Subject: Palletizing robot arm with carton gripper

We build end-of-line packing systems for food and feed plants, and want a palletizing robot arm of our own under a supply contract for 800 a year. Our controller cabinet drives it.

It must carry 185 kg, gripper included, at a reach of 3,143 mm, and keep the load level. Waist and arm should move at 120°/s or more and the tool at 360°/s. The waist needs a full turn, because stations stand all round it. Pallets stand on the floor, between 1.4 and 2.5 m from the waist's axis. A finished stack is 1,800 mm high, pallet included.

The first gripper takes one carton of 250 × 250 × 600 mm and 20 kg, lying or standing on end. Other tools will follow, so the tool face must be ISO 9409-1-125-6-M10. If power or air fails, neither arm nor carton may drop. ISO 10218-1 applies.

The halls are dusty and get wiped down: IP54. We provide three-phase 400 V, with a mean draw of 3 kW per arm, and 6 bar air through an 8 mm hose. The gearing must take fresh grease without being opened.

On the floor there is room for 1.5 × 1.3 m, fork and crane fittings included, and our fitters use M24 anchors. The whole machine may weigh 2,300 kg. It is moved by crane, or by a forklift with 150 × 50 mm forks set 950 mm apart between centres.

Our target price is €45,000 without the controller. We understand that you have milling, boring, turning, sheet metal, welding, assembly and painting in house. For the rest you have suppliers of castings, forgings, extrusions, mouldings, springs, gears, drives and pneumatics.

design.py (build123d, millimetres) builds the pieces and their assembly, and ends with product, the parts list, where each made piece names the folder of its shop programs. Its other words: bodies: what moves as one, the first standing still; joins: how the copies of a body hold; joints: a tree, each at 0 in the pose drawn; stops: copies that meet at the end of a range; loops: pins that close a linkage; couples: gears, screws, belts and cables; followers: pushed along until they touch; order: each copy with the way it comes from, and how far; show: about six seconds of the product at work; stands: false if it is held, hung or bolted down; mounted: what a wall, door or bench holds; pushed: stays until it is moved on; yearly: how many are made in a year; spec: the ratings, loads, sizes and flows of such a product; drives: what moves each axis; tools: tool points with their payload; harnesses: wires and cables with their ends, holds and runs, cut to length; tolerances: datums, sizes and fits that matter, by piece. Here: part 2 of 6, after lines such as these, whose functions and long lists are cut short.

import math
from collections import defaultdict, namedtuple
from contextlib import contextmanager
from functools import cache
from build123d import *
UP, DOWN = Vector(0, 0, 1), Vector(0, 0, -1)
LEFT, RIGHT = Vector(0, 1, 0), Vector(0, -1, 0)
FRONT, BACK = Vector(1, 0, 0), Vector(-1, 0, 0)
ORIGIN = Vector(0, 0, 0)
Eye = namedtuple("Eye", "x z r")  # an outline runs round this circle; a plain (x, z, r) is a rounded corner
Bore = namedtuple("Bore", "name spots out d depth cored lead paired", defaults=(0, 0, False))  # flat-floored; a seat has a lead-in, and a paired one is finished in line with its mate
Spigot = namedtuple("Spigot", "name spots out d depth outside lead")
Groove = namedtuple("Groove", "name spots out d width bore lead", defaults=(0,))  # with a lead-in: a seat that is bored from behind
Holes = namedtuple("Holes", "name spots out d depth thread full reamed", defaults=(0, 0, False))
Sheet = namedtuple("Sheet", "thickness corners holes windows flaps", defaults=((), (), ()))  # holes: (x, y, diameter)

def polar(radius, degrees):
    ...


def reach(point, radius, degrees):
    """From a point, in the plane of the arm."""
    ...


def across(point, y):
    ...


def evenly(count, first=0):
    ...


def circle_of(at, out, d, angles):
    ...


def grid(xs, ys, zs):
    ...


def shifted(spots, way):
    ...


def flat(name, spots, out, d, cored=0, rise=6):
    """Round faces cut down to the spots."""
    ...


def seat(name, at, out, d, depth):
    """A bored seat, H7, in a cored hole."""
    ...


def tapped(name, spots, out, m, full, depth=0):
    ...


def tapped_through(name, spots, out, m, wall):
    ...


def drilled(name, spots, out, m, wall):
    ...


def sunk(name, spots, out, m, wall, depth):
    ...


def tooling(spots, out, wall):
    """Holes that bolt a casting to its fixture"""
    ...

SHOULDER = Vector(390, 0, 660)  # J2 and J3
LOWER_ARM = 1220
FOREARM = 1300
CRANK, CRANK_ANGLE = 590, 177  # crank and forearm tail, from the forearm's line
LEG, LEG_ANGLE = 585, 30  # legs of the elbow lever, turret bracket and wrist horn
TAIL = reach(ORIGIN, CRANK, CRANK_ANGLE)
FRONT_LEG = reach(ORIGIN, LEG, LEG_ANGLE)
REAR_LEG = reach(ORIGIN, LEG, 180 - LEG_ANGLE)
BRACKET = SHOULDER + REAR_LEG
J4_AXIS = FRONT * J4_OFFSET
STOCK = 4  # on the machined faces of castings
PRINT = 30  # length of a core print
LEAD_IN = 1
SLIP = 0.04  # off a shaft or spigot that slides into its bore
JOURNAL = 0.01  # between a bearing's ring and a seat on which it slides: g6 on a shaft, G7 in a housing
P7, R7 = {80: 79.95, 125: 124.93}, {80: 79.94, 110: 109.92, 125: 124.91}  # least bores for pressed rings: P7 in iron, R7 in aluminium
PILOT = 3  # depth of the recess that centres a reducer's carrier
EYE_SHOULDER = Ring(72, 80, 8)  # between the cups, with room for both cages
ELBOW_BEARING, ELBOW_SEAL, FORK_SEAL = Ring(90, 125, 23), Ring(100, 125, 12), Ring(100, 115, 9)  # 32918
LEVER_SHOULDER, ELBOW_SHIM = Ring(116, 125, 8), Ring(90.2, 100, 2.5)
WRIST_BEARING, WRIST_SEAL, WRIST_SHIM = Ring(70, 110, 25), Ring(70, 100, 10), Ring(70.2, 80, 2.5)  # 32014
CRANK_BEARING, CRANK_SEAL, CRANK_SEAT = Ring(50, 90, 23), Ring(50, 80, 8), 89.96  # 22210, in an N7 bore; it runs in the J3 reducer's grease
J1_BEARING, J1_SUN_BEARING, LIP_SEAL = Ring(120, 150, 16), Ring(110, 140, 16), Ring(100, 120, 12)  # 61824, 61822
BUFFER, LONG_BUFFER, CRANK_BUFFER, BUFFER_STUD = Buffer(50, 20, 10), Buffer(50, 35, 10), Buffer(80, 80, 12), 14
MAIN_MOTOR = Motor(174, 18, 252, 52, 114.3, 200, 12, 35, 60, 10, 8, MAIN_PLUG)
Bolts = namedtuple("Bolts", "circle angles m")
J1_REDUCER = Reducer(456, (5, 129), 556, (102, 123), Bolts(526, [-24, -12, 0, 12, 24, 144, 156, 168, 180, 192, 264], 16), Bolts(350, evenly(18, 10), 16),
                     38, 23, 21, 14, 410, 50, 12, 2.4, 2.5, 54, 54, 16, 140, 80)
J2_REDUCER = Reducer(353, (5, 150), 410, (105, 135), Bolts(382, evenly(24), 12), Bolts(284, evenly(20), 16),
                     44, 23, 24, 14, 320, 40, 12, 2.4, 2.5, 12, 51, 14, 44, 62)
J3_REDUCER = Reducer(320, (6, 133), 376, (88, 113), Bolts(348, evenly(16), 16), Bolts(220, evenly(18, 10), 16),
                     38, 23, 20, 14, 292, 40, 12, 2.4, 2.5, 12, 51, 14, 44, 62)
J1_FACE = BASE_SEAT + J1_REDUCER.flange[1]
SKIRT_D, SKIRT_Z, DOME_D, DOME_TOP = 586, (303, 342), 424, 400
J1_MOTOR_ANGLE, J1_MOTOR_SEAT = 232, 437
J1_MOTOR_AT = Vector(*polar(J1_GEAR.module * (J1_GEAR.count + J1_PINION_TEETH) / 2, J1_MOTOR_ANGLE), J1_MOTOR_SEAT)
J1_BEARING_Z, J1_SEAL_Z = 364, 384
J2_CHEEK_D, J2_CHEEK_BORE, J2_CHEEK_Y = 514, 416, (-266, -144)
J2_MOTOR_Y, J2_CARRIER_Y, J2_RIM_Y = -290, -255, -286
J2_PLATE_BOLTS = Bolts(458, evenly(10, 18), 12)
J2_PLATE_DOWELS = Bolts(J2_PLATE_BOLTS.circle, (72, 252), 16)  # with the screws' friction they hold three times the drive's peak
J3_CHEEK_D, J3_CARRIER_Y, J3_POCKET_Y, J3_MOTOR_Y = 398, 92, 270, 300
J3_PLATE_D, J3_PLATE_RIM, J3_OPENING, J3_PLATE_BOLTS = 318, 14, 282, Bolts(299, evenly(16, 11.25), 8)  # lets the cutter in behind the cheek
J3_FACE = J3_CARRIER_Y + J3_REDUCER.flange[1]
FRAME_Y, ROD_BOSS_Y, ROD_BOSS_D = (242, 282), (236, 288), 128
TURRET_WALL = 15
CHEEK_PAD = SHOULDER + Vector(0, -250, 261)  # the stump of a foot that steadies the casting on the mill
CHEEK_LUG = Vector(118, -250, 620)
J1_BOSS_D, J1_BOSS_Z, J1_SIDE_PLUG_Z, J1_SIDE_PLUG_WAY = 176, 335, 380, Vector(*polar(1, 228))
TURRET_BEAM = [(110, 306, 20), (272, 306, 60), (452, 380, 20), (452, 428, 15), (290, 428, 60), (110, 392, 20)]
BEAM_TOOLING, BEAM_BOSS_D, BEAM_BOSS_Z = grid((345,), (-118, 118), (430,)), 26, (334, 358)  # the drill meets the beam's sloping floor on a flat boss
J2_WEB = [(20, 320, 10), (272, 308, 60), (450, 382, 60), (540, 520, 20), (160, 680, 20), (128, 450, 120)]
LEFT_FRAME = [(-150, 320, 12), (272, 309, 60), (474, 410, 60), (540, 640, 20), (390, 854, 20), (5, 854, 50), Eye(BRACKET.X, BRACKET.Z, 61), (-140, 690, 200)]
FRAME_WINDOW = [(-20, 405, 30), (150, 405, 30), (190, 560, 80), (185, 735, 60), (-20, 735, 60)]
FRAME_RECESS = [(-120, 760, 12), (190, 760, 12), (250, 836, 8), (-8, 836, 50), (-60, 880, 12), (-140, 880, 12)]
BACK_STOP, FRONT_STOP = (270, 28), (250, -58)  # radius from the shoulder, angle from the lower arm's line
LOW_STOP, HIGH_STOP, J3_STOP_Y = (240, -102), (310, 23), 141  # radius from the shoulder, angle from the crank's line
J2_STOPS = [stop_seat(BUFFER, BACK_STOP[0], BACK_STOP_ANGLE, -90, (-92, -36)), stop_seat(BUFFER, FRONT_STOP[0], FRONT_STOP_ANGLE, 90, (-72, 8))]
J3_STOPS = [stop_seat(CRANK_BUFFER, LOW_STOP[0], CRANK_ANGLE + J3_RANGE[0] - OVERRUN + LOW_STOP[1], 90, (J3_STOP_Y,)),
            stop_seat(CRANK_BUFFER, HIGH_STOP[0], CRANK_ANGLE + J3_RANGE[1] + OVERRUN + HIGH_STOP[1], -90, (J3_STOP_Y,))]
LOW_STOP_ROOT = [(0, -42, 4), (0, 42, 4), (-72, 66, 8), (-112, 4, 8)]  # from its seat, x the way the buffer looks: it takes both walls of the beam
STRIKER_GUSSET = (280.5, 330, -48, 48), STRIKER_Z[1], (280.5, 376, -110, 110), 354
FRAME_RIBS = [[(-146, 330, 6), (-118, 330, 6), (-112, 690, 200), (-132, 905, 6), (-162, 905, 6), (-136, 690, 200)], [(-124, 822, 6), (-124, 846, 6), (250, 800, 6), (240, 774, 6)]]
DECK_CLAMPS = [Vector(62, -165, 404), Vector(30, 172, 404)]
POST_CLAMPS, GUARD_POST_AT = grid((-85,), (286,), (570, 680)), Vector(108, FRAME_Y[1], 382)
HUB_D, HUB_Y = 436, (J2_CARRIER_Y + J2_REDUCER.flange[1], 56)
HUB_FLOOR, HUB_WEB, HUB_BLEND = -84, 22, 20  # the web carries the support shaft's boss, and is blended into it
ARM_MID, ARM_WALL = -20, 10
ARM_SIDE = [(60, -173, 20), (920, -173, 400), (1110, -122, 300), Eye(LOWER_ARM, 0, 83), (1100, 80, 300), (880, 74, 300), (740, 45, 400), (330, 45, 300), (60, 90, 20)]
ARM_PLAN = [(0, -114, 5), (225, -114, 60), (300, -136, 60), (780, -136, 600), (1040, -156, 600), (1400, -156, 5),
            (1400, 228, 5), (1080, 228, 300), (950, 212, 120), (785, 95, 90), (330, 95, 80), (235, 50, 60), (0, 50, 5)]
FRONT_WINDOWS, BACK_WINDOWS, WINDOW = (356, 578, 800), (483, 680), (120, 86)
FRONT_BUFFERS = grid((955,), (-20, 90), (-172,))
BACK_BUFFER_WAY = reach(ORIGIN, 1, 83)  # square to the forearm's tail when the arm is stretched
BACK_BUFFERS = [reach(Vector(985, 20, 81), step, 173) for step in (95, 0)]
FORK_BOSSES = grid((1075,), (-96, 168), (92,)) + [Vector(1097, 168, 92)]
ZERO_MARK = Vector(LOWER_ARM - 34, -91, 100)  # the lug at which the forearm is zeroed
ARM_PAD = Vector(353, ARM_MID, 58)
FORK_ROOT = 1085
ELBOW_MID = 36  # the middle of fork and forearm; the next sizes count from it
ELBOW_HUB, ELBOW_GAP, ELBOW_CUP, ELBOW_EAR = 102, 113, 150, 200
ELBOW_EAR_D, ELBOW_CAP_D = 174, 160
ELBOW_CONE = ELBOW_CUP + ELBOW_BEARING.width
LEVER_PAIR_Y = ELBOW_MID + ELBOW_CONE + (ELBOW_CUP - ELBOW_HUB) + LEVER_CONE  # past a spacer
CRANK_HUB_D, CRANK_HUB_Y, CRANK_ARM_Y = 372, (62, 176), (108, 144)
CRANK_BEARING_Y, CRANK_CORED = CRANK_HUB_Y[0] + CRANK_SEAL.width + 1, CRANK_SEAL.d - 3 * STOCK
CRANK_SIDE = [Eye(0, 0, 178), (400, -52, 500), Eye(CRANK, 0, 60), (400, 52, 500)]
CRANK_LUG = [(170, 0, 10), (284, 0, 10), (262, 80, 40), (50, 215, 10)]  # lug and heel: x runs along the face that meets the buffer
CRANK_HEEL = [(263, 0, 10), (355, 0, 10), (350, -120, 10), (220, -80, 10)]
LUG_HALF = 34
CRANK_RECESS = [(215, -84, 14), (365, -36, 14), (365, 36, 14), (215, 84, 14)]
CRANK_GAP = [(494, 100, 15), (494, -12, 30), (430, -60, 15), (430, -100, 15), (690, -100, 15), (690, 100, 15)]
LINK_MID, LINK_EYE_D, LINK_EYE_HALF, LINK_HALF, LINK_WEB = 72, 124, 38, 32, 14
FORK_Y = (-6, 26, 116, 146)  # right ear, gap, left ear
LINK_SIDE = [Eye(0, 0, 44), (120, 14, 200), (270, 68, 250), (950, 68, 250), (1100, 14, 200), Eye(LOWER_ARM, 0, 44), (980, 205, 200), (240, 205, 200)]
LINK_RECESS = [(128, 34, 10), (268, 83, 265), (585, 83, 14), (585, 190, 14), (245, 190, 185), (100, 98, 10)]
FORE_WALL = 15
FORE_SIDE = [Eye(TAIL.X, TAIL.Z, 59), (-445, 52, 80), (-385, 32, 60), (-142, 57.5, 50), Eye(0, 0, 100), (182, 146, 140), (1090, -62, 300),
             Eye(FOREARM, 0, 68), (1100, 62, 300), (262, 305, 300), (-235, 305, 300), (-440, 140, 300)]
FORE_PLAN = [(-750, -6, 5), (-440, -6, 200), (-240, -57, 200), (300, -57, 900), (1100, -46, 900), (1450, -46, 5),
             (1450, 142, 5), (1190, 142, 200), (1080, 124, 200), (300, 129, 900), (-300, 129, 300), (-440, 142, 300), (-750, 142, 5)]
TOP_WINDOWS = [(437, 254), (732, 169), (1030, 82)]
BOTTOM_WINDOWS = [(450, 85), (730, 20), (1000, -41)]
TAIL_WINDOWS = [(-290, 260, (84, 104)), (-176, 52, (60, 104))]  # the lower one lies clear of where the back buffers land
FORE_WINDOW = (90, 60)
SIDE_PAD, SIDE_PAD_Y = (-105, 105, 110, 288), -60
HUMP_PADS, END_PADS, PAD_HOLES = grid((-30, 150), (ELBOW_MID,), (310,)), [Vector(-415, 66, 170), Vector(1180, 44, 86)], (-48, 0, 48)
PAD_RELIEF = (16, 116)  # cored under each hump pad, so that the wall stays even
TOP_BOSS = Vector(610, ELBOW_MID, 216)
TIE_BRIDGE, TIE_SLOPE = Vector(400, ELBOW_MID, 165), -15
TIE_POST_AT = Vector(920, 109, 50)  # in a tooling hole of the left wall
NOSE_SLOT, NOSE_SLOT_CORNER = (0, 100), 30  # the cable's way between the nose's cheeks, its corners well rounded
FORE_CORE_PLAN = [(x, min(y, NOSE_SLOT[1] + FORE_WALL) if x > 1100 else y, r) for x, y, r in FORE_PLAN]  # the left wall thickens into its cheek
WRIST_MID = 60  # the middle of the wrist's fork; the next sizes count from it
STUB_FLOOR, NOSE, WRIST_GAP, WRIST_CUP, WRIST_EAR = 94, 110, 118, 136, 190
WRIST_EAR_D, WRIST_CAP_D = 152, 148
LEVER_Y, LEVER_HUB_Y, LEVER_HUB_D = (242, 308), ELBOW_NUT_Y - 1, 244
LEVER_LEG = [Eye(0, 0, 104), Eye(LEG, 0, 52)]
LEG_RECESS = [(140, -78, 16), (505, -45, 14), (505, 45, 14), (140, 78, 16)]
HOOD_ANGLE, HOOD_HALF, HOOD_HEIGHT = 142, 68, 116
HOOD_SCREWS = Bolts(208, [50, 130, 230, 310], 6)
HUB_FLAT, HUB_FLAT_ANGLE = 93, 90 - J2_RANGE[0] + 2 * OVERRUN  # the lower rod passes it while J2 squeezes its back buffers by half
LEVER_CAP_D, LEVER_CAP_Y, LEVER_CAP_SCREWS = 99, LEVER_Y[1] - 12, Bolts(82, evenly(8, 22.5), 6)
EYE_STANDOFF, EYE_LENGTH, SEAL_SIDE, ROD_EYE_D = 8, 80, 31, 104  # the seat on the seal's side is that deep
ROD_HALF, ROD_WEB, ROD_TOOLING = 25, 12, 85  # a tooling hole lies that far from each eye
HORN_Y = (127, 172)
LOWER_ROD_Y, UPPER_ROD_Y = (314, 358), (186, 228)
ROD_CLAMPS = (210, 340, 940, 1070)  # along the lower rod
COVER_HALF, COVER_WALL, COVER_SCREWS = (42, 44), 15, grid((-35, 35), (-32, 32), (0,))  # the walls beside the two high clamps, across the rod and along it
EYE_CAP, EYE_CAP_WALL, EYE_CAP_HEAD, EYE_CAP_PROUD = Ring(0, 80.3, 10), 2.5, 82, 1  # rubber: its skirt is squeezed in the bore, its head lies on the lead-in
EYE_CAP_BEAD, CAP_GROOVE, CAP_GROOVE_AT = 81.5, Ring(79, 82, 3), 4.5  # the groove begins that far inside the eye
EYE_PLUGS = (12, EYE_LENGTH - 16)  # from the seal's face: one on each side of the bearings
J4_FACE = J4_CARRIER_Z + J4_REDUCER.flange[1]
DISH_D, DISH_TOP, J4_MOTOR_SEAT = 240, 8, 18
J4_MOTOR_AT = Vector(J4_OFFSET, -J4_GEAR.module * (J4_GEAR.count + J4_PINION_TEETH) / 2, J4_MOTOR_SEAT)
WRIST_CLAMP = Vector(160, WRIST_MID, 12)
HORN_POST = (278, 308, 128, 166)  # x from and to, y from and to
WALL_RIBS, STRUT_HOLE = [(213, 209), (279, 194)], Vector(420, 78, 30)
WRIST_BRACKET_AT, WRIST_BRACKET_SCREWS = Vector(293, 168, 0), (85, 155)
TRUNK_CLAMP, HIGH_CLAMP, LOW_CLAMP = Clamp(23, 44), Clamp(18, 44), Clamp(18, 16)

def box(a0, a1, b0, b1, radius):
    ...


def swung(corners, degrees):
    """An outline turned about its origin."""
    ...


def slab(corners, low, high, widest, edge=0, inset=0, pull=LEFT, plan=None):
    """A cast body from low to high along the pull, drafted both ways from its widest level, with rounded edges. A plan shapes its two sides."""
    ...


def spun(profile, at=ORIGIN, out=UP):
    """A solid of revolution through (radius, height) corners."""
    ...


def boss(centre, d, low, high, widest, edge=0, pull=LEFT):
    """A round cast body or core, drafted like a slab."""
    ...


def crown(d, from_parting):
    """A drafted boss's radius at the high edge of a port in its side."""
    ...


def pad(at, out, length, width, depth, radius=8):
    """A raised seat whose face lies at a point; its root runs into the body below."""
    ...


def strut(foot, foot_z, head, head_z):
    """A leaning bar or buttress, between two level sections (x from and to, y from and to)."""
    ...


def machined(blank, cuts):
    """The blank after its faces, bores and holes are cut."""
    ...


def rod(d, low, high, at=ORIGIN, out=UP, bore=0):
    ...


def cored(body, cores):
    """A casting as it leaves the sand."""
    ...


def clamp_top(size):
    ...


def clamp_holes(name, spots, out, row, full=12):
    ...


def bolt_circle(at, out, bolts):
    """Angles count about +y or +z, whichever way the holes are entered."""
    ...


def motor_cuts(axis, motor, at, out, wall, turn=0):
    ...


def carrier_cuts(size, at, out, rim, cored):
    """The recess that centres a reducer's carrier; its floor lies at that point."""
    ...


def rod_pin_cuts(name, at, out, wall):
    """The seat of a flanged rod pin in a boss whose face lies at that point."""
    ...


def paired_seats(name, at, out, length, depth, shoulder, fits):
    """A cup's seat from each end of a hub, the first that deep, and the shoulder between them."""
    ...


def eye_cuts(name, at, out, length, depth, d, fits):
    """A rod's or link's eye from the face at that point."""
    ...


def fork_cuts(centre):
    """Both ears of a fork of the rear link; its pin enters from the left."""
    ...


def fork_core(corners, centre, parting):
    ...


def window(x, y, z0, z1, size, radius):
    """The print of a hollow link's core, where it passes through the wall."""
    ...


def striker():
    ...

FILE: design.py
@cache
def turret_body():
    motor_plate = [(x + J1_MOTOR_AT.X, y + J1_MOTOR_AT.Y, r) for x, y, r in swung(box(-91, 91, -91, 91, 16), J1_MOTOR_ANGLE)]
    with BuildPart() as body:
        add(spun([(0, SKIRT_Z[0]), (SKIRT_D / 2, SKIRT_Z[0], 4), (SKIRT_D / 2 - 1, SKIRT_Z[1], 10), (DOME_D / 2 + 26, SKIRT_Z[1] + 3, 8),
                  (DOME_D / 2 + 20, 362, 8), (DOME_D / 2, 368, 8), (DOME_D / 2 - 4, DOME_TOP, 16), (0, DOME_TOP)]))
        add(boss(J1_MOTOR_AT, J1_BOSS_D, J1_BOSS_Z, 415, J1_BOSS_Z, 0, UP))
        add(slab(motor_plate, 410, J1_MOTOR_SEAT + STOCK, 410, 4, pull=UP))
        add(strut((-8, 8, -280, -170), SKIRT_Z[1] - 4, (-8, 8, -168, -150), J1_MOTOR_SEAT - 6))  # props the motor seat's corner
        add(slab(box(CHEEK_LUG.X - 16, CHEEK_LUG.X + 36, CHEEK_LUG.Z - 36, CHEEK_LUG.Z + 36, 12), CHEEK_LUG.Y, CHEEK_LUG.Y + 48, 0, 3))
        add(slab(TURRET_BEAM, -200, 270, 0, 8))
        add(slab(J2_WEB, -246, -152, 0, 8))
        add(boss(SHOULDER, J2_CHEEK_D + 4, J2_CHEEK_Y[0] - STOCK, -180, 0, 4))
        add(boss(SHOULDER, J2_CHEEK_D - 22, -190, J2_CHEEK_Y[1], -190, 8))
        add(slab(LEFT_FRAME, *FRAME_Y, 0, 7))
        add(slab(FRAME_WINDOW, FRAME_Y[0] - 1, FRAME_Y[1] + 1, 400), mode=Mode.SUBTRACT)
        add(slab(FRAME_RECESS, FRAME_Y[1] - 16, FRAME_Y[1] + 20, 400, 6), mode=Mode.SUBTRACT)
        add(boss(SHOULDER, J3_CHEEK_D + 4, J3_FACE - STOCK, J3_MOTOR_Y + STOCK, 0, 8))
        add(boss(BRACKET, ROD_BOSS_D, ROD_BOSS_Y[0], ROD_BOSS_Y[1] + STOCK, 0, 5))
        for rib in FRAME_RIBS:
            add(slab(rib, FRAME_Y[0] - 22, FRAME_Y[0] + 10, FRAME_Y[0] + 10, 4))
        add(striker())
        (back, back_out, _), (front, front_out, _) = J2_STOPS
        add(pad(across(back, -104), back_out, 196, 72, 36))
        add(strut((150, 186, -204, -150), 530, (100, 160, -200, -8), 696))  # carries the back stop into the cheek and its web
        add(pad(across(front, -32), front_out, 150, 54, 40))
        (low, low_out, _), (high, high_out, _) = J3_STOPS
        root = [(x + low.X, z + low.Z, r) for x, z, r in swung(LOW_STOP_ROOT, FRONT.get_angle(low_out))]
        add(slab(root, J3_STOP_Y - CRANK_BUFFER.d / 2 - 4, FRAME_Y[0] + 12, FRAME_Y[0] + 12, 3, 2))
        add(pad(across(low, J3_STOP_Y), low_out, CRANK_BUFFER.d + 2, CRANK_BUFFER.d + 2, 20, 24))
        add(pad(across(high, J3_STOP_Y), high_out, CRANK_BUFFER.d + 2, CRANK_BUFFER.d + 2, 46, 24))
        add(pad(CHEEK_PAD, UP, 30, 22, 12, 5))
        for spot in DECK_CLAMPS:
            add(pad(spot, UP, 60, 34, 16))
        for spot in POST_CLAMPS:
            add(pad(spot, LEFT, 60, 34, 12))
    return body.part


@cache
def turret_cores():
    r = J1_REDUCER
    with BuildPart() as chamber:
        add(spun([(0, 270), (r.flange_d / 2 - 3, 270), (r.flange_d / 2 - 3, J1_FACE - STOCK), (r.d / 2 - STOCK, J1_FACE - STOCK), (r.d / 2 - STOCK, 326), (192, 345, 8),
                  (188, DOME_TOP - 18, 10), (98, DOME_TOP - 18, 8), (94, J1_BEARING_Z - 3), (56, J1_BEARING_Z - 3), (55, DOME_TOP + PRINT), (0, DOME_TOP + PRINT)]))
        add(boss(J1_MOTOR_AT, 108, 322, J1_MOTOR_SEAT + PRINT, J1_MOTOR_SEAT, 3, UP))
    with BuildPart() as hollow:
        add(slab(TURRET_BEAM, -185, FRAME_Y[0], 0, inset=TURRET_WALL))
        add(slab(J2_WEB, -246 + TURRET_WALL, -152 - TURRET_WALL, 0, inset=TURRET_WALL + 1))
        add(boss(SHOULDER, J2_CHEEK_D - 20, -300, -100, -100), mode=Mode.SUBTRACT)
        add(strut(*STRIKER_GUSSET), mode=Mode.SUBTRACT)
        for spot in BEAM_TOOLING:
            add(boss(spot, BEAM_BOSS_D, *BEAM_BOSS_Z, 0, 2, UP), mode=Mode.SUBTRACT)
        add(spun([(0, 250), (SKIRT_D / 2 + 4, 250), (SKIRT_D / 2 + 2, SKIRT_Z[1] + 1, 10), (DOME_D / 2 + 22, SKIRT_Z[1] + 4, 8), (DOME_D / 2, 450), (0, 450)]), mode=Mode.SUBTRACT)
        add(slab([(205, -128, 12), (268, -146, 16), (298, -50, 200), (298, 50, 200), (268, 146, 16), (205, 128, 12), (232, 45, 200), (232, -45, 200)], 375, 445, 445, pull=UP))
    j2_ring = spun([(0, -300), (202.5, -300), (204, -236), (232, -228, 8), (228, -172, 8), (212, -164), (212, -120), (0, -120)], SHOULDER, LEFT)
    j3_pocket = spun([(0, 180), (156, 180), (156, 226), (151, 232), (150, 252), (J3_OPENING / 2 - 3, 262), (J3_OPENING / 2 - 4.5, 330), (0, 330)], SHOULDER, LEFT)
    return [chamber.part, hollow.part, j2_ring, j3_pocket, boss(BRACKET, 28, 210, 320, 0)]


J1_CASE_SCREWS = bolt_circle(UP * (SKIRT_Z[1] - 4), UP, J1_REDUCER.case_bolts)
J3_CASE_SINK = 18
TURRET_CUTS = [
    tooling([Vector(*polar(286, a), SKIRT_Z[0]) for a in (132, 150, 174, 198, 232, 258)], DOWN, 42),
    tooling(BEAM_TOOLING, UP, 100),
    tooling([Vector(x, FRAME_Y[1], z) for x, z in ((-110, 480), (-45, 480), (-95, 800), (-95, 860), (20, 775), (130, 775))], LEFT, 42),
    Bore("reducer flange seat", [UP * SKIRT_Z[0]], DOWN, J1_REDUCER.flange_d + 2, J1_FACE - SKIRT_Z[0], J1_REDUCER.d - 12),
    seat("J1 spigot", UP * J1_FACE, DOWN, J1_REDUCER.d, 8),
    flat("J1 bearing boss", [UP * J1_BEARING_Z], DOWN, 200, 100),
    Bore("J1 bearing seat", [UP * J1_BEARING_Z], DOWN, J1_BEARING.d + JOURNAL, J1_BEARING.width + 1, 106, 2 * LEAD_IN),
    Bore("J1 seal seat", [UP * DOME_TOP], UP, LIP_SEAL.d, DOME_TOP - J1_SEAL_Z, 106, LEAD_IN),
    flat("J1 motor seat", [J1_MOTOR_AT], UP, 250, 96),
    *motor_cuts("J1", MAIN_MOTOR, J1_MOTOR_AT, UP, 12, J1_MOTOR_ANGLE),
    flat("J1 case screw seats", J1_CASE_SCREWS, UP, 28, rise=10),
    flat("J2 plate seat", [across(SHOULDER, J2_CHEEK_Y[0])], RIGHT, J2_CHEEK_D + 12, J2_CHEEK_BORE - 16),
    seat("J2 plate pilot", across(SHOULDER, J2_CHEEK_Y[0]), RIGHT, J2_CHEEK_BORE, 34),
    flat("J3 cheek", [across(SHOULDER, J3_MOTOR_Y)], LEFT, J3_CHEEK_D + 8, J3_OPENING - 8),
    Bore("J3 plate recess", [across(SHOULDER, J3_MOTOR_Y)], LEFT, J3_PLATE_D + 1, J3_PLATE_RIM, J3_OPENING - 8),
    seat("J3 plate pilot", across(SHOULDER, J3_MOTOR_Y - J3_PLATE_RIM), LEFT, J3_OPENING, 30),
    Groove("J3 spigot", [across(SHOULDER, J3_FACE + 22)], LEFT, J3_REDUCER.d, 22, 311, LEAD_IN / 2),
    Groove("J3 reducer seat", [across(SHOULDER, J3_FACE)], LEFT, J3_REDUCER.flange_d + 3, 6, 311),
    tapped("J3 plate screws", bolt_circle(across(SHOULDER, J3_MOTOR_Y - J3_PLATE_RIM), LEFT, J3_PLATE_BOLTS), LEFT, J3_PLATE_BOLTS.m, 18),
    *sunk("J3 case screws", bolt_circle(across(SHOULDER, J3_MOTOR_Y), LEFT, J3_REDUCER.case_bolts), LEFT, 16, J3_MOTOR_Y - J3_FACE, J3_CASE_SINK),
    *rod_pin_cuts("rod pin", across(BRACKET, ROD_BOSS_Y[1]), LEFT, ROD_BOSS_Y[1] - ROD_BOSS_Y[0]),
    drilled("J1 case screws", bolt_circle(UP * J1_FACE, DOWN, J1_REDUCER.case_bolts), DOWN, 16, 20),
    tapped("J2 plate screws", bolt_circle(across(SHOULDER, J2_CHEEK_Y[0]), RIGHT, J2_PLATE_BOLTS), RIGHT, J2_PLATE_BOLTS.m, 28),
    Holes("J2 plate dowels", bolt_circle(across(SHOULDER, J2_CHEEK_Y[0]), RIGHT, J2_PLATE_DOWELS), RIGHT, J2_PLATE_DOWELS.m, 24, reamed=True),
    *[tapped(name, [across(at, y) for y in ys], out, size.m, BUFFER_STUD + 3) for name, size, stops in (("J2 buffers", BUFFER, J2_STOPS), ("J3 buffers", CRANK_BUFFER, J3_STOPS)) for at, out, ys in stops],
    clamp_holes("deck clamp screws", DECK_CLAMPS, UP, FRONT),
    clamp_holes("post clamp screws", POST_CLAMPS, LEFT, FRONT),
    tapped("guard post screw", [GUARD_POST_AT], LEFT, 6, 16),
    tapped_through("J1 grease ports", [Vector(*polar(165, a), DOME_TOP) for a in (168, 126)], UP, 10, 18),
    tapped("J1 side plug", [Vector(J1_MOTOR_AT.X, J1_MOTOR_AT.Y, J1_SIDE_PLUG_Z) + J1_SIDE_PLUG_WAY * crown(J1_BOSS_D, J1_SIDE_PLUG_Z - J1_BOSS_Z)], J1_SIDE_PLUG_WAY, 10, 14, 38),
    tapped("equipment holes", [CHEEK_LUG + UP * z for z in (-18, 18)], RIGHT, 8, 12),
]


def make_turret():
    return machined(cored(turret_body(), turret_cores()), TURRET_CUTS)


# ---------------------------------------------------------------- J2 plate: closes the right cheek, carries reducer and motor

@cache
def j2_plate_body():
    inside, outside = J2_CARRIER_Y + PILOT + STOCK, J2_MOTOR_Y - STOCK
    with BuildPart() as body:
        add(spun([(0, outside), (196, outside), (204, J2_RIM_Y), (J2_CHEEK_D / 2 - 0.5, J2_RIM_Y, 5), (J2_CHEEK_D / 2, J2_CHEEK_Y[0] + STOCK),
                  (J2_CHEEK_BORE / 2 + STOCK, J2_CHEEK_Y[0] + STOCK), (J2_CHEEK_BORE / 2 + 3, inside), (0, inside)], ORIGIN, LEFT))
    return body.part


@cache
def j2_plate_cores():
    return [boss(ORIGIN, 107, J2_MOTOR_Y - PRINT, J2_CARRIER_Y + PRINT, J2_CHEEK_Y[0] + STOCK)]


J2_PLATE_SINK = 10
J2_PLATE_CUTS = [
    tooling(circle_of(LEFT * J2_RIM_Y, LEFT, J2_PLATE_BOLTS.circle, evenly(20, 9)), RIGHT, 26),
    tooling(circle_of(LEFT * (J2_MOTOR_Y - STOCK), LEFT, 360, evenly(4, 45)), RIGHT, 44),
    *carrier_cuts(J2_REDUCER, LEFT * J2_CARRIER_Y, LEFT, J2_CHEEK_BORE + 16, 96),
    Bore("grease recess", [LEFT * J2_CARRIER_Y], LEFT, 230, 4, 96),
    Spigot("cheek spigot", [LEFT * (J2_CARRIER_Y + PILOT)], LEFT, J2_CHEEK_BORE - SLIP, J2_CARRIER_Y + PILOT - J2_CHEEK_Y[0], J2_CHEEK_D + 8, LEAD_IN),
    flat("motor seat", [LEFT * J2_MOTOR_Y], RIGHT, 410, 96),
    *motor_cuts("J2", MAIN_MOTOR, LEFT * J2_MOTOR_Y, RIGHT, 36),
    *sunk("plate screws", bolt_circle(LEFT * J2_RIM_Y, RIGHT, J2_PLATE_BOLTS), RIGHT, J2_PLATE_BOLTS.m, 20, J2_PLATE_SINK),
    Holes("dowels", bolt_circle(LEFT * J2_RIM_Y, RIGHT, J2_PLATE_DOWELS), RIGHT, J2_PLATE_DOWELS.m, 22, reamed=True),
    drilled("carrier screws", bolt_circle(LEFT * J2_MOTOR_Y, RIGHT, J2_REDUCER.carrier_bolts), RIGHT, 16, J2_CARRIER_Y - J2_MOTOR_Y),
    tapped_through("J2 grease inlet", [Vector(0, J2_MOTOR_Y, 108)], RIGHT, 10, J2_CARRIER_Y - J2_MOTOR_Y - 4),
]


def make_j2_plate():
    return machined(cored(j2_plate_body(), j2_plate_cores()), J2_PLATE_CUTS)


# ---------------------------------------------------------------- J3 plate: flush in the left cheek, carries the motor

J3_PLATE = Sheet(J3_MOTOR_Y - J3_POCKET_Y, ())
J3_PLATE_FACE, J3_PLATE_SINK = UP * J3_PLATE.thickness, 9
J3_PLATE_CUTS = [
    Spigot("cheek spigot", [ORIGIN], DOWN, J3_OPENING - SLIP, J3_PLATE.thickness - J3_PLATE_RIM, J3_PLATE_D + 2, LEAD_IN),
    *motor_cuts("J3", MAIN_MOTOR, J3_PLATE_FACE, UP, J3_PLATE.thickness + 1),
    *sunk("plate screws", bolt_circle(J3_PLATE_FACE, UP, J3_PLATE_BOLTS), UP, J3_PLATE_BOLTS.m, J3_PLATE_RIM, J3_PLATE_SINK),
    tapped_through("J3 grease ports", circle_of(J3_PLATE_FACE, UP, 250, (-70, 70)), UP, 10, J3_PLATE.thickness),
]


def make_j3_plate():
    return machined(rod(J3_PLATE_D, 0, J3_PLATE.thickness), J3_PLATE_CUTS)


# ---------------------------------------------------------------- lower arm

ARM_TOP = FRONT * LOWER_ARM
FORK_GAP = [(FORK_ROOT - 45, -200, 20), (1360, -200, 20), (1360, 140, 20), (FORK_ROOT - 110, 140, 10), (FORK_ROOT, 45, 40), (FORK_ROOT, -100, 40)]


@cache
def lower_arm_body():
    with BuildPart() as body:
        add(slab(ARM_SIDE, -200, 260, ARM_MID, 14, plan=ARM_PLAN))
        add(boss(ORIGIN, HUB_D, HUB_Y[0] - STOCK, HUB_Y[1], ARM_MID, 6))
        add(boss(ARM_TOP, ELBOW_EAR_D, ELBOW_MID - ELBOW_EAR - STOCK, ELBOW_MID + ELBOW_EAR + STOCK, ARM_MID, 4))
        add(slab(swung([(195, 0, 10), (286, 0, 10), (290, 50, 14), (222, 128, 10)], FRONT_STOP[1]), -110, 46, ARM_MID, 6))
        add(slab(swung([(205, 0, 10), (304, 0, 10), (316, -100, 10), (205, -60, 10)], BACK_STOP[1]), -123, -5, ARM_MID, 6))
        add(pad(ARM_PAD, UP, 40, 196, 22, 14))
        add(pad(ZERO_MARK, UP, 44, 20, 40, 5))
        for spots, out in ((FRONT_BUFFERS, DOWN), (BACK_BUFFERS, BACK_BUFFER_WAY)):
            for spot in spots:
                add(spun([(0, 0), (28, 0), (38, -28), (0, -28)], spot, out))
        for spot in FORK_BOSSES:
            add(spun([(0, 0), (13, 0, 2), (17, -20), (0, -20)], spot))
    return body.part


@cache
def lower_arm_cores():
    gap_y = ELBOW_MID - ELBOW_GAP, ELBOW_MID + ELBOW_GAP
    with BuildPart() as room:
        add(slab(ARM_SIDE, -200, 260, ARM_MID, 5, ARM_WALL, plan=ARM_PLAN))
        add(boss(ORIGIN, HUB_D - 8, -250, 300, ARM_MID), mode=Mode.SUBTRACT)
        add(boss(ARM_TOP, ELBOW_EAR_D + 6, -250, 300, ARM_MID), mode=Mode.SUBTRACT)
        add(slab(FORK_GAP, gap_y[0] - ARM_WALL, gap_y[1] + ARM_WALL, ARM_MID, 14, -ARM_WALL - 2), mode=Mode.SUBTRACT)
        for spots, out in ((FRONT_BUFFERS, DOWN), (BACK_BUFFERS, BACK_BUFFER_WAY)):
            for spot in spots:
                add(spun([(0, 0), (22, 0), (16, -30), (0, -30)], spot, out), mode=Mode.SUBTRACT)
        for x in FRONT_WINDOWS:
            add(window(x, ARM_MID, -225, -140, WINDOW, 42))
        for x in BACK_WINDOWS:
            add(window(x, ARM_MID, 10, 95, WINDOW, 42))
        add(slab(FORK_GAP, *gap_y, ARM_MID, 6))
        add(slab(box(FORK_ROOT - 50, FORK_ROOT + 30, -75, 20, 15), -50, 120, ARM_MID, 10))
    pocket = spun([(0, -160), (172, -160), (172, -106), (164, -100), (162, HUB_FLOOR - STOCK, 8), (31, HUB_FLOOR - STOCK),
                   (31, -44), (37, -38), (37, 10), (31, 16), (30, 90), (0, 90)], ORIGIN, LEFT)
    relief = spun([(56, HUB_FLOOR + HUB_WEB, HUB_BLEND), (204, HUB_FLOOR + HUB_WEB, 10), (203, 90), (50, 90)], ORIGIN, LEFT)
    return [room.part, pocket, relief, boss(ARM_TOP, FORK_SEAL.d - STOCK, -200, 270, ARM_MID)]


def ear_cuts(name, centre, mid, ear, cup, gap, bore, seal, d):
    """Both ears of a fork: a bearing's seat from outside, and a seal's behind it."""
    return [cut for out in (RIGHT, LEFT) for cut in (
        flat(name + " cap face", [across(centre, mid) + out * ear], out, d + 6, seal.d - 20),
        Bore(name + " bearing seat", [across(centre, mid) + out * ear], out, bore, ear - cup, seal.d - 18, LEAD_IN, True),
        Bore(name + " seal seat", [across(centre, mid) + out * cup], out, seal.d, cup - gap + 1, seal.d - 18, 0.5))]


def ear_ports(name, offset, bore):
    """Through the back of each elbow ear, that far from the fork's middle."""
    backs = [(y, crown(ELBOW_EAR_D, y - ARM_MID)) for y in (ELBOW_MID - offset, ELBOW_MID + offset)]
    return [cut for y, r in backs for cut in (tapped(name, [Vector(LOWER_ARM, y, r)], UP, 10, 12, 15), Holes("grease way", [Vector(LOWER_ARM, y, r)], UP, 5, r - bore / 2 + 1))]


SUPPORT_SCREWS = Bolts(94, evenly(6), 8)

LOWER_ARM_CUTS = [
    *[tooling(grid((380, 720), (y,), (-130, 0)), out, ARM_WALL + 4) for out, y in ((RIGHT, -136), (LEFT, 95))],
    flat("reducer seat", [LEFT * HUB_Y[0]], RIGHT, HUB_D + 4, 336),
    seat("reducer spigot", LEFT * HUB_Y[0], RIGHT, J2_REDUCER.d, 17),
    flat("support shaft seat", [LEFT * HUB_FLOOR], RIGHT, 124, 56),
    *[seat("support shaft bore", LEFT * y, out, 70, 46) for y, out in ((HUB_FLOOR, RIGHT), (HUB_Y[1], LEFT))],
    *ear_cuts("elbow", ARM_TOP, ELBOW_MID, ELBOW_EAR, ELBOW_CUP, ELBOW_GAP, P7[ELBOW_BEARING.d], FORK_SEAL, ELBOW_EAR_D),
    tapped("reducer screws", bolt_circle(LEFT * HUB_Y[0], RIGHT, J2_REDUCER.case_bolts), RIGHT, 12, 24),
    tapped("support shaft screws", bolt_circle(LEFT * HUB_FLOOR, RIGHT, SUPPORT_SCREWS), RIGHT, 8, 18),
    tapped("front buffers", FRONT_BUFFERS, DOWN, 10, BUFFER_STUD + 3),
    tapped("back buffers", BACK_BUFFERS, BACK_BUFFER_WAY, 10, BUFFER_STUD + 3),
    tapped("fork bosses", FORK_BOSSES, UP, 10, 12),
    tapped("equipment holes", [ARM_PAD + LEFT * y for y in (-80, 0, 80)], UP, 10, 12),
    *ear_ports("elbow grease inlet", ELBOW_CONE + 7, ELBOW_BEARING.d),
    *ear_ports("elbow grease outlet", ELBOW_CUP - 12, FORK_SEAL.d),
    *[tapped_through("J2 grease ports", [across(reach(ORIGIN, HUB_D / 2 - 1, a), -95)], reach(ORIGIN, 1, a), 10, 12)._replace(depth=58) for a in (172.5, 232.5)],
]


def make_lower_arm():
    return machined(cored(lower_arm_body(), lower_arm_cores()), LOWER_ARM_CUTS)


# ---------------------------------------------------------------- crank and rear link

CRANK_END, CRANK_MID = FRONT * CRANK, FORK_Y[2]


@cache
def crank_body():
    fork = [(368, -50, 10), Eye(CRANK, 0, 59), (368, 50, 10)]
    crossing = [(350, 130, 5), (350, CRANK_ARM_Y[0] + 1, 5), (400, CRANK_ARM_Y[0] + 1, 60), (450, FORK_Y[0] + 2, 40), (700, FORK_Y[0] + 2, 5), (700, 130, 5)]  # it carries the right ear over its whole height
    with BuildPart() as body:
        add(boss(ORIGIN, CRANK_HUB_D, CRANK_HUB_Y[0] - STOCK, CRANK_HUB_Y[1], CRANK_MID, 8))
        add(slab(CRANK_SIDE, *CRANK_ARM_Y, CRANK_MID, 7))
        for lug, (_, angle) in ((CRANK_LUG, LOW_STOP), (CRANK_HEEL, HIGH_STOP)):
            add(slab(swung(lug, angle), J3_STOP_Y - LUG_HALF, J3_STOP_Y + LUG_HALF, CRANK_MID, 4))
        add(slab(CRANK_RECESS, 80, CRANK_ARM_Y[0] + 6, 0, 5), mode=Mode.SUBTRACT)
        add(slab(fork, -30, 160, CRANK_MID, plan=crossing))
        add(boss(CRANK_END, 116, FORK_Y[0] - STOCK, FORK_Y[3] + STOCK, CRANK_MID))
    return body.part


@cache
def crank_cores():
    cup = spun([(0, 30), (CRANK_CORED / 2, 30), (CRANK_CORED / 2 + 1.5, J3_CARRIER_Y + STOCK), (168, J3_CARRIER_Y + STOCK, 4), (170, 210), (0, 210)], ORIGIN, LEFT)
    return [cup, fork_core(CRANK_GAP, CRANK_END, CRANK_MID)]


CRANK_SINK = 17
J3_OUTLET = Vector(-78, 83, 0)  # where the two drillings of the grease outlet meet
CRANK_CUTS = [
    tooling([Vector(-20, J3_STOP_Y + LUG_HALF, -245), Vector(72, J3_STOP_Y + LUG_HALF, -195), Vector(340, CRANK_ARM_Y[1], 0)], LEFT, 2 * LUG_HALF),
    *carrier_cuts(J3_REDUCER, LEFT * J3_CARRIER_Y, LEFT, 326, CRANK_CORED),
    Bore("bearing seat", [LEFT * J3_CARRIER_Y], LEFT, CRANK_SEAT, J3_CARRIER_Y - CRANK_BEARING_Y, CRANK_CORED, LEAD_IN),
    flat("fork back", [across(CRANK_END, FORK_Y[0])], RIGHT, 124, 22),
    *fork_cuts(CRANK_END),
    flat("hub back", [LEFT * CRANK_HUB_Y[0]], RIGHT, CRANK_HUB_D + 6, CRANK_CORED - STOCK),
    seat("seal seat", LEFT * CRANK_HUB_Y[0], RIGHT, CRANK_SEAL.d, CRANK_BEARING_Y - CRANK_HUB_Y[0] + 1),
    *sunk("carrier screws", bolt_circle(LEFT * CRANK_HUB_Y[0], RIGHT, J3_REDUCER.carrier_bolts), RIGHT, 16, J3_CARRIER_Y - CRANK_HUB_Y[0], CRANK_SINK),
    Holes("grease way", [across(J3_OUTLET, J3_CARRIER_Y)], LEFT, 8, J3_CARRIER_Y - J3_OUTLET.Y),
    tapped("J3 grease outlet", [Vector(-CRANK_HUB_D / 2, J3_OUTLET.Y, 0)], BACK, 10, 14, CRANK_HUB_D / 2 + J3_OUTLET.X),
]


def make_crank():
    return machined(cored(crank_body(), crank_cores()), CRANK_CUTS)


@cache
def rear_link_body():
    with BuildPart() as body:
        add(slab(LINK_SIDE, LINK_MID - LINK_HALF, LINK_MID + LINK_HALF, LINK_MID, 5))
        for recess in (LINK_RECESS, [(LOWER_ARM - x, z, r) for x, z, r in LINK_RECESS]):
            add(slab(recess, LINK_MID + LINK_WEB / 2, LINK_MID + 50, 200, 6), mode=Mode.SUBTRACT)
            add(slab(recess, LINK_MID - 50, LINK_MID - LINK_WEB / 2, 0, 6), mode=Mode.SUBTRACT)
        for centre in (ORIGIN, ARM_TOP):
            add(boss(centre, LINK_EYE_D, LINK_MID - LINK_EYE_HALF - STOCK, LINK_MID + LINK_EYE_HALF + STOCK, LINK_MID, 5))
    return body.part


def eye_cores(length, mid):
    return [boss(centre, EYE_SHOULDER.bore - 2 * STOCK, mid - 90, mid + 90, mid) for centre in (ORIGIN, FRONT * length)]


def rear_link_cores():
    return eye_cores(LOWER_ARM, LINK_MID)


REAR_LINK_CUTS = [
    tooling(grid((240, 980), (LINK_MID + LINK_WEB / 2,), (130,)), LEFT, LINK_WEB),
    *[cut for centre in (ORIGIN, ARM_TOP) for cut in
      eye_cuts("eye", across(centre, LINK_MID + LINK_EYE_HALF), LEFT, 2 * LINK_EYE_HALF, LINK_EYE_HALF - EYE_SHOULDER.width / 2, LINK_EYE_D, P7)],
]


def make_rear_link():
    return machined(cored(rear_link_body(), rear_link_cores()), REAR_LINK_CUTS)


# ---------------------------------------------------------------- forearm

FORE_END = FRONT * FOREARM
TAIL_GAP = box(-700, -480, -90, 190, 15)  # it ends short of the tail's waist, which keeps its whole floor


@cache
def forearm_body():
    with BuildPart() as body:
        add(slab(FORE_SIDE, -90, 180, ELBOW_MID, 14, plan=FORE_PLAN))
        add(boss(ORIGIN, 168, ELBOW_MID - ELBOW_HUB - STOCK, ELBOW_MID + ELBOW_HUB + STOCK, ELBOW_MID, 3))
        add(boss(FORE_END, 130, WRIST_MID - NOSE - STOCK, WRIST_MID + NOSE + STOCK, ELBOW_MID, 4))
        add(boss(TAIL, 110, 120, FORK_Y[3] + STOCK, ELBOW_MID))
        add(slab(box(*SIDE_PAD, 16), SIDE_PAD_Y - STOCK, -45, ELBOW_MID))
        for spot in HUMP_PADS + END_PADS:
            add(pad(spot, UP, 32, 130, 34, 12))
        add(pad(TOP_BOSS, UP, 28, 64, 20, 12))
    return body.part


@cache
def forearm_cores():
    nose = [(1215, 130, 40), (1215, 20, 40), (1275, -40, 20), (1275, -120, 40), (1420, -120, 40), (1420, 130, 40)]
    with BuildPart() as room:
        add(slab(FORE_SIDE, -90, 180, ELBOW_MID, 6, FORE_WALL, plan=FORE_CORE_PLAN))
        add(slab(TAIL_GAP, -100, 200, ELBOW_MID, inset=-FORE_WALL - 5), mode=Mode.SUBTRACT)
        add(boss(ORIGIN, 140, -100, ELBOW_MID - 55, -100, 6), mode=Mode.SUBTRACT)
        add(boss(ORIGIN, 140, ELBOW_MID + 55, 172, 172, 6), mode=Mode.SUBTRACT)
        add(slab(box(1225, 1450, -150, 150, 15), -100, NOSE_SLOT[0] + 1, -100, 6), mode=Mode.SUBTRACT)
        add(rod(10, -25, 25, TIE_BRIDGE, reach(ORIGIN, 1, TIE_SLOPE)), mode=Mode.SUBTRACT)
        for side in (-25, 25):
            add(boss(reach(TIE_BRIDGE, side, TIE_SLOPE), 16, -100, 172, ELBOW_MID), mode=Mode.SUBTRACT)
        add(slab(nose, *NOSE_SLOT, ELBOW_MID, NOSE_SLOT_CORNER))
        for spot in HUMP_PADS:
            add(pad(spot + DOWN * FORE_WALL, UP, *PAD_RELIEF, 10, 7))
        for x, z in TOP_WINDOWS:
            add(window(x, ELBOW_MID, z - 36, z + 60, FORE_WINDOW, 18))
        for x, z in BOTTOM_WINDOWS:
            add(window(x, ELBOW_MID, z - 60, z + 34, FORE_WINDOW, 18))
        for x, z, size in TAIL_WINDOWS:
            add(window(x, ELBOW_MID, z - 70, z + 70, size, 24))
    stubs = [boss(FORE_END, 62, -90, WRIST_MID - STUB_FLOOR - 3, ELBOW_MID), boss(FORE_END, 62, WRIST_MID + STUB_FLOOR + 3, 210, ELBOW_MID)]
    return [room.part, fork_core(TAIL_GAP, TAIL, ELBOW_MID), boss(ORIGIN, 84, -100, 172, ELBOW_MID), *stubs]


STUB_SCREWS = Bolts(42, evenly(4, 45), 10)
SHAFT_SET_SCREW = Vector(0, ELBOW_MID + 74, -100)
FOREARM_CUTS = [
    *[tooling([Vector(-170, y, 200), across(TIE_POST_AT, y)], out, FORE_WALL + 15) for out, y in ((RIGHT, -58), (LEFT, 130))],
    *[cut for out in (LEFT, RIGHT) for cut in (
        flat("elbow hub", [LEFT * ELBOW_MID + out * ELBOW_HUB], out, 176, 72),
        seat("elbow bore", LEFT * ELBOW_MID + out * ELBOW_HUB, out, ELBOW_BEARING.bore, 49),
        flat("nose", [across(FORE_END, WRIST_MID) + out * NOSE], out, 138, 54),
        Bore("stub seat", [across(FORE_END, WRIST_MID) + out * NOSE], out, WRIST_BEARING.bore, NOSE - STUB_FLOOR, 0, LEAD_IN),
        tapped("stub screws", bolt_circle(across(FORE_END, WRIST_MID) + out * STUB_FLOOR, out, STUB_SCREWS), out, 10, 27, 38))],
    *fork_cuts(TAIL),
    flat("equipment pad", [Vector(0, SIDE_PAD_Y, 225)], RIGHT, 276),
    flat("equipment pad corners", grid((-85, 85), (SIDE_PAD_Y,), (128,)), RIGHT, 64),
    tapped_through("equipment holes", grid((-85, 85), (SIDE_PAD_Y,), (128, 268)), RIGHT, 10, 20),
    tapped("top equipment holes", [spot + LEFT * y for spot in END_PADS for y in PAD_HOLES] + [TOP_BOSS], UP, 8, 12),
    tapped_through("hump equipment holes", [spot + LEFT * y for spot in HUMP_PADS for y in PAD_HOLES], UP, 8, FORE_WALL),
    tapped_through("shaft set screw", [SHAFT_SET_SCREW], DOWN, 12, 56),
]


def make_forearm():
    return machined(cored(forearm_body(), forearm_cores()), FOREARM_CUTS)


# ---------------------------------------------------------------- elbow lever and levelling rods

LEVER_MID = 262


@cache
def elbow_lever_body():
    inner, outer = LEVER_Y
    with BuildPart() as body:
        add(slab(swung(LEVER_LEG, LEG_ANGLE), inner + 3, outer - 4, LEVER_MID, 5))
        add(slab(swung(LEVER_LEG, 180 - LEG_ANGLE), inner + 2, ROD_BOSS_Y[1] - 2, LEVER_MID, 5, 1))
        add(slab([(0, 60, 10), (240, 200, 10), (215, 216, 10), (0, 130, 260), (-215, 216, 10), (-240, 200, 10)], inner + 8, ROD_BOSS_Y[1] - 6, LEVER_MID, 4))
        add(slab(swung(LEG_RECESS, LEG_ANGLE), LEVER_MID + 1, outer + 20, 400, 8), mode=Mode.SUBTRACT)
        add(slab(swung(LEG_RECESS, 180 - LEG_ANGLE), inner - 20, LEVER_MID - 1, 0, 8), mode=Mode.SUBTRACT)
        add(boss(ORIGIN, LEVER_HUB_D, inner - STOCK, LEVER_HUB_Y + STOCK, LEVER_MID, 5))
        add(spun([(76, inner - 10), (78, LEVER_MID - 1, 6), (104, LEVER_MID - 1, 6), (106, inner - 10)], ORIGIN, LEFT), mode=Mode.SUBTRACT)
        add(slab(swung(box(-100, 100, HUB_FLAT, 140, 8), HUB_FLAT_ANGLE), LOWER_ROD_Y[0] - 6, LEVER_HUB_Y + 10, 400, 3), mode=Mode.SUBTRACT)
        add(boss(FRONT_LEG, ROD_BOSS_D, inner - STOCK, outer, LEVER_MID, 5))
        add(boss(REAR_LEG, ROD_BOSS_D, inner - 2, ROD_BOSS_Y[1] + STOCK, LEVER_MID, 5))
    return body.part


def elbow_lever_cores():
    return [boss(centre, d, 205, 360, LEVER_MID) for centre, d in ((ORIGIN, LEVER_SHOULDER.bore - 2 * STOCK), (FRONT_LEG, 28), (REAR_LEG, 28))]


def on_hood(x, y, z):
    """From the hood's own axes (x toward its mouth, z away from the lever) to the lever's."""
    return across(reach(reach(ORIGIN, x, HOOD_ANGLE), y, HOOD_ANGLE - 90), LEVER_HUB_Y + z)


ELBOW_LEVER_CUTS = [
    tooling([across(reach(ORIGIN, 440, a), LEVER_Y[1]) for a in (LEG_ANGLE, 180 - LEG_ANGLE)], LEFT, 70),
    flat("hood face", [LEFT * LEVER_HUB_Y], LEFT, LEVER_HUB_D + 6, 100),
    flat("hub back", [LEFT * LEVER_Y[0]], RIGHT, LEVER_HUB_D + 6, 100),
    *paired_seats("bearing", LEFT * LEVER_HUB_Y, LEFT, LEVER_HUB_Y - LEVER_Y[0], LEVER_HUB_Y - LEVER_PAIR_Y - LEVER_SHOULDER.width / 2, LEVER_SHOULDER, R7),
    *rod_pin_cuts("rear pin", across(REAR_LEG, ROD_BOSS_Y[1]), LEFT, ROD_BOSS_Y[1] - LEVER_Y[0] + 2),
    Bore("cap recess", [across(FRONT_LEG, LEVER_Y[1])], LEFT, LEVER_CAP_D + 1, LEVER_Y[1] - LEVER_CAP_Y, 22),
    tapped("cap screws", bolt_circle(across(FRONT_LEG, LEVER_CAP_Y), LEFT, LEVER_CAP_SCREWS), LEFT, LEVER_CAP_SCREWS.m, 15),
    *rod_pin_cuts("front pin", across(FRONT_LEG, LEVER_Y[0]), RIGHT, LEVER_Y[1] - LEVER_Y[0] - 10),
    tapped("hood screws", [on_hood(*polar(HOOD_SCREWS.circle / 2, a), 0) for a in HOOD_SCREWS.angles], LEFT, HOOD_SCREWS.m, 15),
    tapped("grease port", [Vector(0, LEVER_PAIR_Y, -LEVER_HUB_D / 2)], DOWN, 10, 14, (LEVER_HUB_D - LEVER_SHOULDER.bore) / 2 - 10),
    Holes("grease way", [Vector(0, LEVER_PAIR_Y, -LEVER_HUB_D / 2)], DOWN, 6, (LEVER_HUB_D - LEVER_SHOULDER.bore) / 2 + 1),
]


def make_elbow_lever():
    return machined(cored(elbow_lever_body(), elbow_lever_cores()), ELBOW_LEVER_CUTS)


def levelling_rod(length, bar_y, eye_starts, recesses):
    """An I-section bar between two eyes."""
    mid = sum(bar_y) / 2
    with BuildPart() as body:
        add(slab([Eye(0, 0, ROD_HALF), Eye(length, 0, ROD_HALF)], *bar_y, mid, 3))
        for x0, x1 in recesses:
            add(slab(box(x0, x1, 9 - ROD_HALF, ROD_HALF - 9, 10), mid + ROD_WEB / 2, mid + 40, 500, 4), mode=Mode.SUBTRACT)
            add(slab(box(x0, x1, 9 - ROD_HALF, ROD_HALF - 9, 10), mid - 40, mid - ROD_WEB / 2, 0, 4), mode=Mode.SUBTRACT)
        for x, y in zip((0, length), eye_starts):
            add(boss(FRONT * x, ROD_EYE_D, y - STOCK, y + EYE_LENGTH + STOCK, mid, 5))
    return body.part


def cap_grooves(faces, out):
    """Inside the eyes whose faces lie at those points."""
    return Groove("cap groove", shifted(faces, -out * CAP_GROOVE_AT), out, CAP_GROOVE.d, CAP_GROOVE.width, CAP_GROOVE.bore)


LOWER_EYE_Y = ROD_BOSS_Y[1] + EYE_STANDOFF
UPPER_EYE_Y = LEVER_Y[0] - EYE_STANDOFF - EYE_LENGTH, HORN_Y[1] + EYE_STANDOFF
CAP_SIDE = EYE_LENGTH - SEAL_SIDE - EYE_SHOULDER.width
ROD_CLAMP_SPOTS = grid(ROD_CLAMPS, (LOWER_ROD_Y[1] + 2,), (0,))
COVER_SPOTS = shifted(ROD_CLAMP_SPOTS[::3], LEFT * (clamp_top(HIGH_CLAMP) + 8))  # over the heads of the clamp's screws


@cache
def lower_rod_body():
    with BuildPart() as body:
        add(levelling_rod(LOWER_ARM, LOWER_ROD_Y, (LOWER_EYE_Y, LOWER_EYE_Y), [(66, 156), (370, 910)]))
        for spot in ROD_CLAMP_SPOTS:
            add(slab(box(spot.X - 20, spot.X + 20, -31, 31, 8), LOWER_ROD_Y[0] + 6, spot.Y, sum(LOWER_ROD_Y) / 2, 3))
        for spot in COVER_SPOTS:
            (width, length), x = COVER_HALF, spot.X
            add(slab(box(x - length + 1, x + length - 1, 1 - width, width - 1, 8), LOWER_ROD_Y[0] + 16, LOWER_ROD_Y[1] - 6, sum(LOWER_ROD_Y) / 2, 3))
            for z in (-width, width - COVER_WALL):
                add(slab(box(x - length, x + length, z, z + COVER_WALL, 6), LOWER_ROD_Y[0] + 18, spot.Y, sum(LOWER_ROD_Y) / 2))
    return body.part


def lower_rod_cores():
    return eye_cores(LOWER_ARM, sum(LOWER_ROD_Y) / 2)


LOWER_ROD_CUTS = [
    tooling(grid((ROD_TOOLING, LOWER_ARM - ROD_TOOLING), (LOWER_ROD_Y[1],), (0,)), LEFT, LOWER_ROD_Y[1] - LOWER_ROD_Y[0]),
    *[cut for x in (0, LOWER_ARM) for cut in eye_cuts("eye", Vector(x, LOWER_EYE_Y + EYE_LENGTH, 0), LEFT, EYE_LENGTH, CAP_SIDE, ROD_EYE_D, R7)],
    cap_grooves(grid((0, LOWER_ARM), (LOWER_EYE_Y + EYE_LENGTH,), (0,)), LEFT),
    clamp_holes("clamp screws", ROD_CLAMP_SPOTS, LEFT, UP, 15),
    tapped("cover screws", [spot + Vector(p.Y, 0, p.X) for spot in COVER_SPOTS for p in COVER_SCREWS], LEFT, 5, 16),
    *[tapped_through("eye plugs", grid((0, LOWER_ARM), (y,), (crown(ROD_EYE_D, y - sum(LOWER_ROD_Y) / 2),)), UP, 6, 12) for y in (LOWER_EYE_Y + y for y in EYE_PLUGS)],
]


def make_lower_rod():
    return machined(cored(lower_rod_body(), lower_rod_cores()), LOWER_ROD_CUTS)


@cache
def upper_rod_body():
    return levelling_rod(FOREARM, UPPER_ROD_Y, UPPER_EYE_Y, [(62, 150), (165, FOREARM - 165), (FOREARM - 150, FOREARM - 62)])


def upper_rod_cores():
    return eye_cores(FOREARM, sum(UPPER_ROD_Y) / 2)


UPPER_ROD_CUTS = [
    tooling(grid((ROD_TOOLING, FOREARM - ROD_TOOLING), ((sum(UPPER_ROD_Y) + ROD_WEB) / 2,), (0,)), LEFT, ROD_WEB),
    *eye_cuts("lever eye", LEFT * (UPPER_EYE_Y[0] + EYE_LENGTH), LEFT, EYE_LENGTH, SEAL_SIDE, ROD_EYE_D, R7),
    *eye_cuts("horn eye", across(FORE_END, UPPER_EYE_Y[1] + EYE_LENGTH), LEFT, EYE_LENGTH, CAP_SIDE, ROD_EYE_D, R7),
    cap_grooves([LEFT * UPPER_EYE_Y[0]], RIGHT),
    cap_grooves([across(FORE_END, UPPER_EYE_Y[1] + EYE_LENGTH)], LEFT),
]


def make_upper_rod():
    return machined(cored(upper_rod_body(), upper_rod_cores()), UPPER_ROD_CUTS)


def make_eye_cap():
    """Thumbed in after the locknut is set, so that no press force goes through the bearings. Its bead has a 30 degree lead-in and a square back."""
    skirt, bead, head, top = EYE_CAP.d / 2, EYE_CAP_BEAD / 2, EYE_CAP_HEAD / 2, EYE_CAP.width
    mouth = top - EYE_CAP_PROUD
    back = mouth - CAP_GROOVE_AT - 0.2
    with BuildPart() as cap:
        add(spun([(0, 0), (skirt - 0.7, 0), (skirt, 1.2), (skirt, back - 2), (bead, back - 1), (bead, back), (skirt, back),
                  (skirt, mouth - head + skirt), (head, mouth), (head, top, 0.5), (0, top)]))
        add(boss(ORIGIN, EYE_CAP.d - 2 * EYE_CAP_WALL, -2, top - EYE_CAP_WALL, -2, 1, UP), mode=Mode.SUBTRACT)
    return cap.part


# ---------------------------------------------------------------- wrist housing

@cache
def wrist_housing_body():
    right = WRIST_MID - WRIST_EAR - STOCK, WRIST_MID - WRIST_GAP
    left = WRIST_MID + WRIST_GAP, WRIST_MID + WRIST_EAR + STOCK
    motor = J4_MOTOR_AT
    x0, x1, y0, y1 = HORN_POST
    with BuildPart() as body:
        add(boss(J4_AXIS, DISH_D, J4_FACE - STOCK, DISH_TOP - 2, 0, 6, UP))
        add(spun([(52, 20), (56, -10, 5), (98, -10, 5), (104, 20)], J4_AXIS), mode=Mode.SUBTRACT)
        add(boss(J4_AXIS, 100, -20, DISH_TOP + STOCK, 0, 0, UP))
        add(boss(motor, 122, J4_FACE + 1, 0, 0, 10, UP))
        for low, high in (right, left):
            add(spun([(0, low), (WRIST_EAR_D / 2, low, 5), (WRIST_EAR_D / 2, high, 5), (0, high)], ORIGIN, LEFT))
        add(slab([Eye(0, 0, 70), (205, -66, 12), (205, 4, 12), (110, 18, 90)], right[1] - 46, right[1] - 2, right[1], 7))
        add(slab([(48, -96, 5), (52, -126, 5), (215, -122, 5), (215, -96, 5)], -44, -30, 0, 4, pull=UP))
        add(strut((motor.X + 24, motor.X + 42, motor.Y - 42, motor.Y - 24), -56, (motor.X + 28, motor.X + 62, motor.Y - 62, motor.Y - 28), -4))
        add(slab([Eye(0, 0, 70), (150, -66, 12), (150, 40, 12)], left[0] + 2, left[0] + 48, left[0], 7))
        add(slab([(85, 182, 12), (150, 60, 12), (372, 20, 14), (368, 174, 20), (110, 232, 12)], -67, 30, 0, 7, pull=UP))
        add(boss(J4_AXIS, 210, DISH_TOP + STOCK, 60, 60, 6, UP), mode=Mode.SUBTRACT)
        add(slab(box(100, 240, WRIST_MID - 40, WRIST_MID + 70, 8), WRIST_CLAMP.Z - 3, 60, 60, 4, pull=UP), mode=Mode.SUBTRACT)
        add(slab(box(motor.X - 68, motor.X + 68, motor.Y - 68, motor.Y + 68, 12), -14, J4_MOTOR_SEAT + STOCK, 0, 3, pull=UP))
        add(spun([(0, HORN_Y[0]), (ROD_BOSS_D / 2, HORN_Y[0], 8), (ROD_BOSS_D / 2, HORN_Y[1] + STOCK, 5), (0, HORN_Y[1] + STOCK)], FRONT_LEG, LEFT))
        add(strut((330, 362, -10, 168), -52, (530, 562, y0, y1 + 2), 270))
        add(strut((30, 80, 180, 218), 52, (440, 490, y0, y1 - 4), 322))
        add(slab([(380, 268, 8), (440, 258, 30), (470, 190, 8), (520, 280, 8), (450, 310, 8)], y0 + 8, y1 - 6, y0, 3))
        add(slab(box(x0, x1, y0, y1, 6), 0, 222, 0, pull=UP))
        add(slab([(56, 20, 4), (200, 20, 4), (92, 44, 24), (190, 134, 4), (56, 50, 4)], 192, 206, 199, 2))  # blends the rear strut into the wall
        add(slab([(284, 140, 4), (304, 140, 4), (316, 196, 24), (386, 256, 4), (284, 204, 4)], y1 - 18, y1 - 6, y1 - 12, 2))  # and into the post
        add(slab([(112, 220, 8), (364, 160, 8), (364, 186, 16), (118, 243, 10)], -66, -54, 0, 3, pull=UP))  # ledge and ribs of the left wall
        for x, y in WALL_RIBS:
            add(strut((x - 8, x + 8, y - 10, y + 10), -58, (x - 8, x + 8, y - 12, y + 4), 22))
        add(pad(WRIST_CLAMP, UP, 32, 58, 24))
        add(pad(WRIST_BRACKET_AT + UP * 120, LEFT, 18, 100, 10, 6))
        add(spun([(0, 0), (15, 0, 2), (19, -30), (0, -30)], GREASE_BOSS, GREASE_WAY))
    return body.part
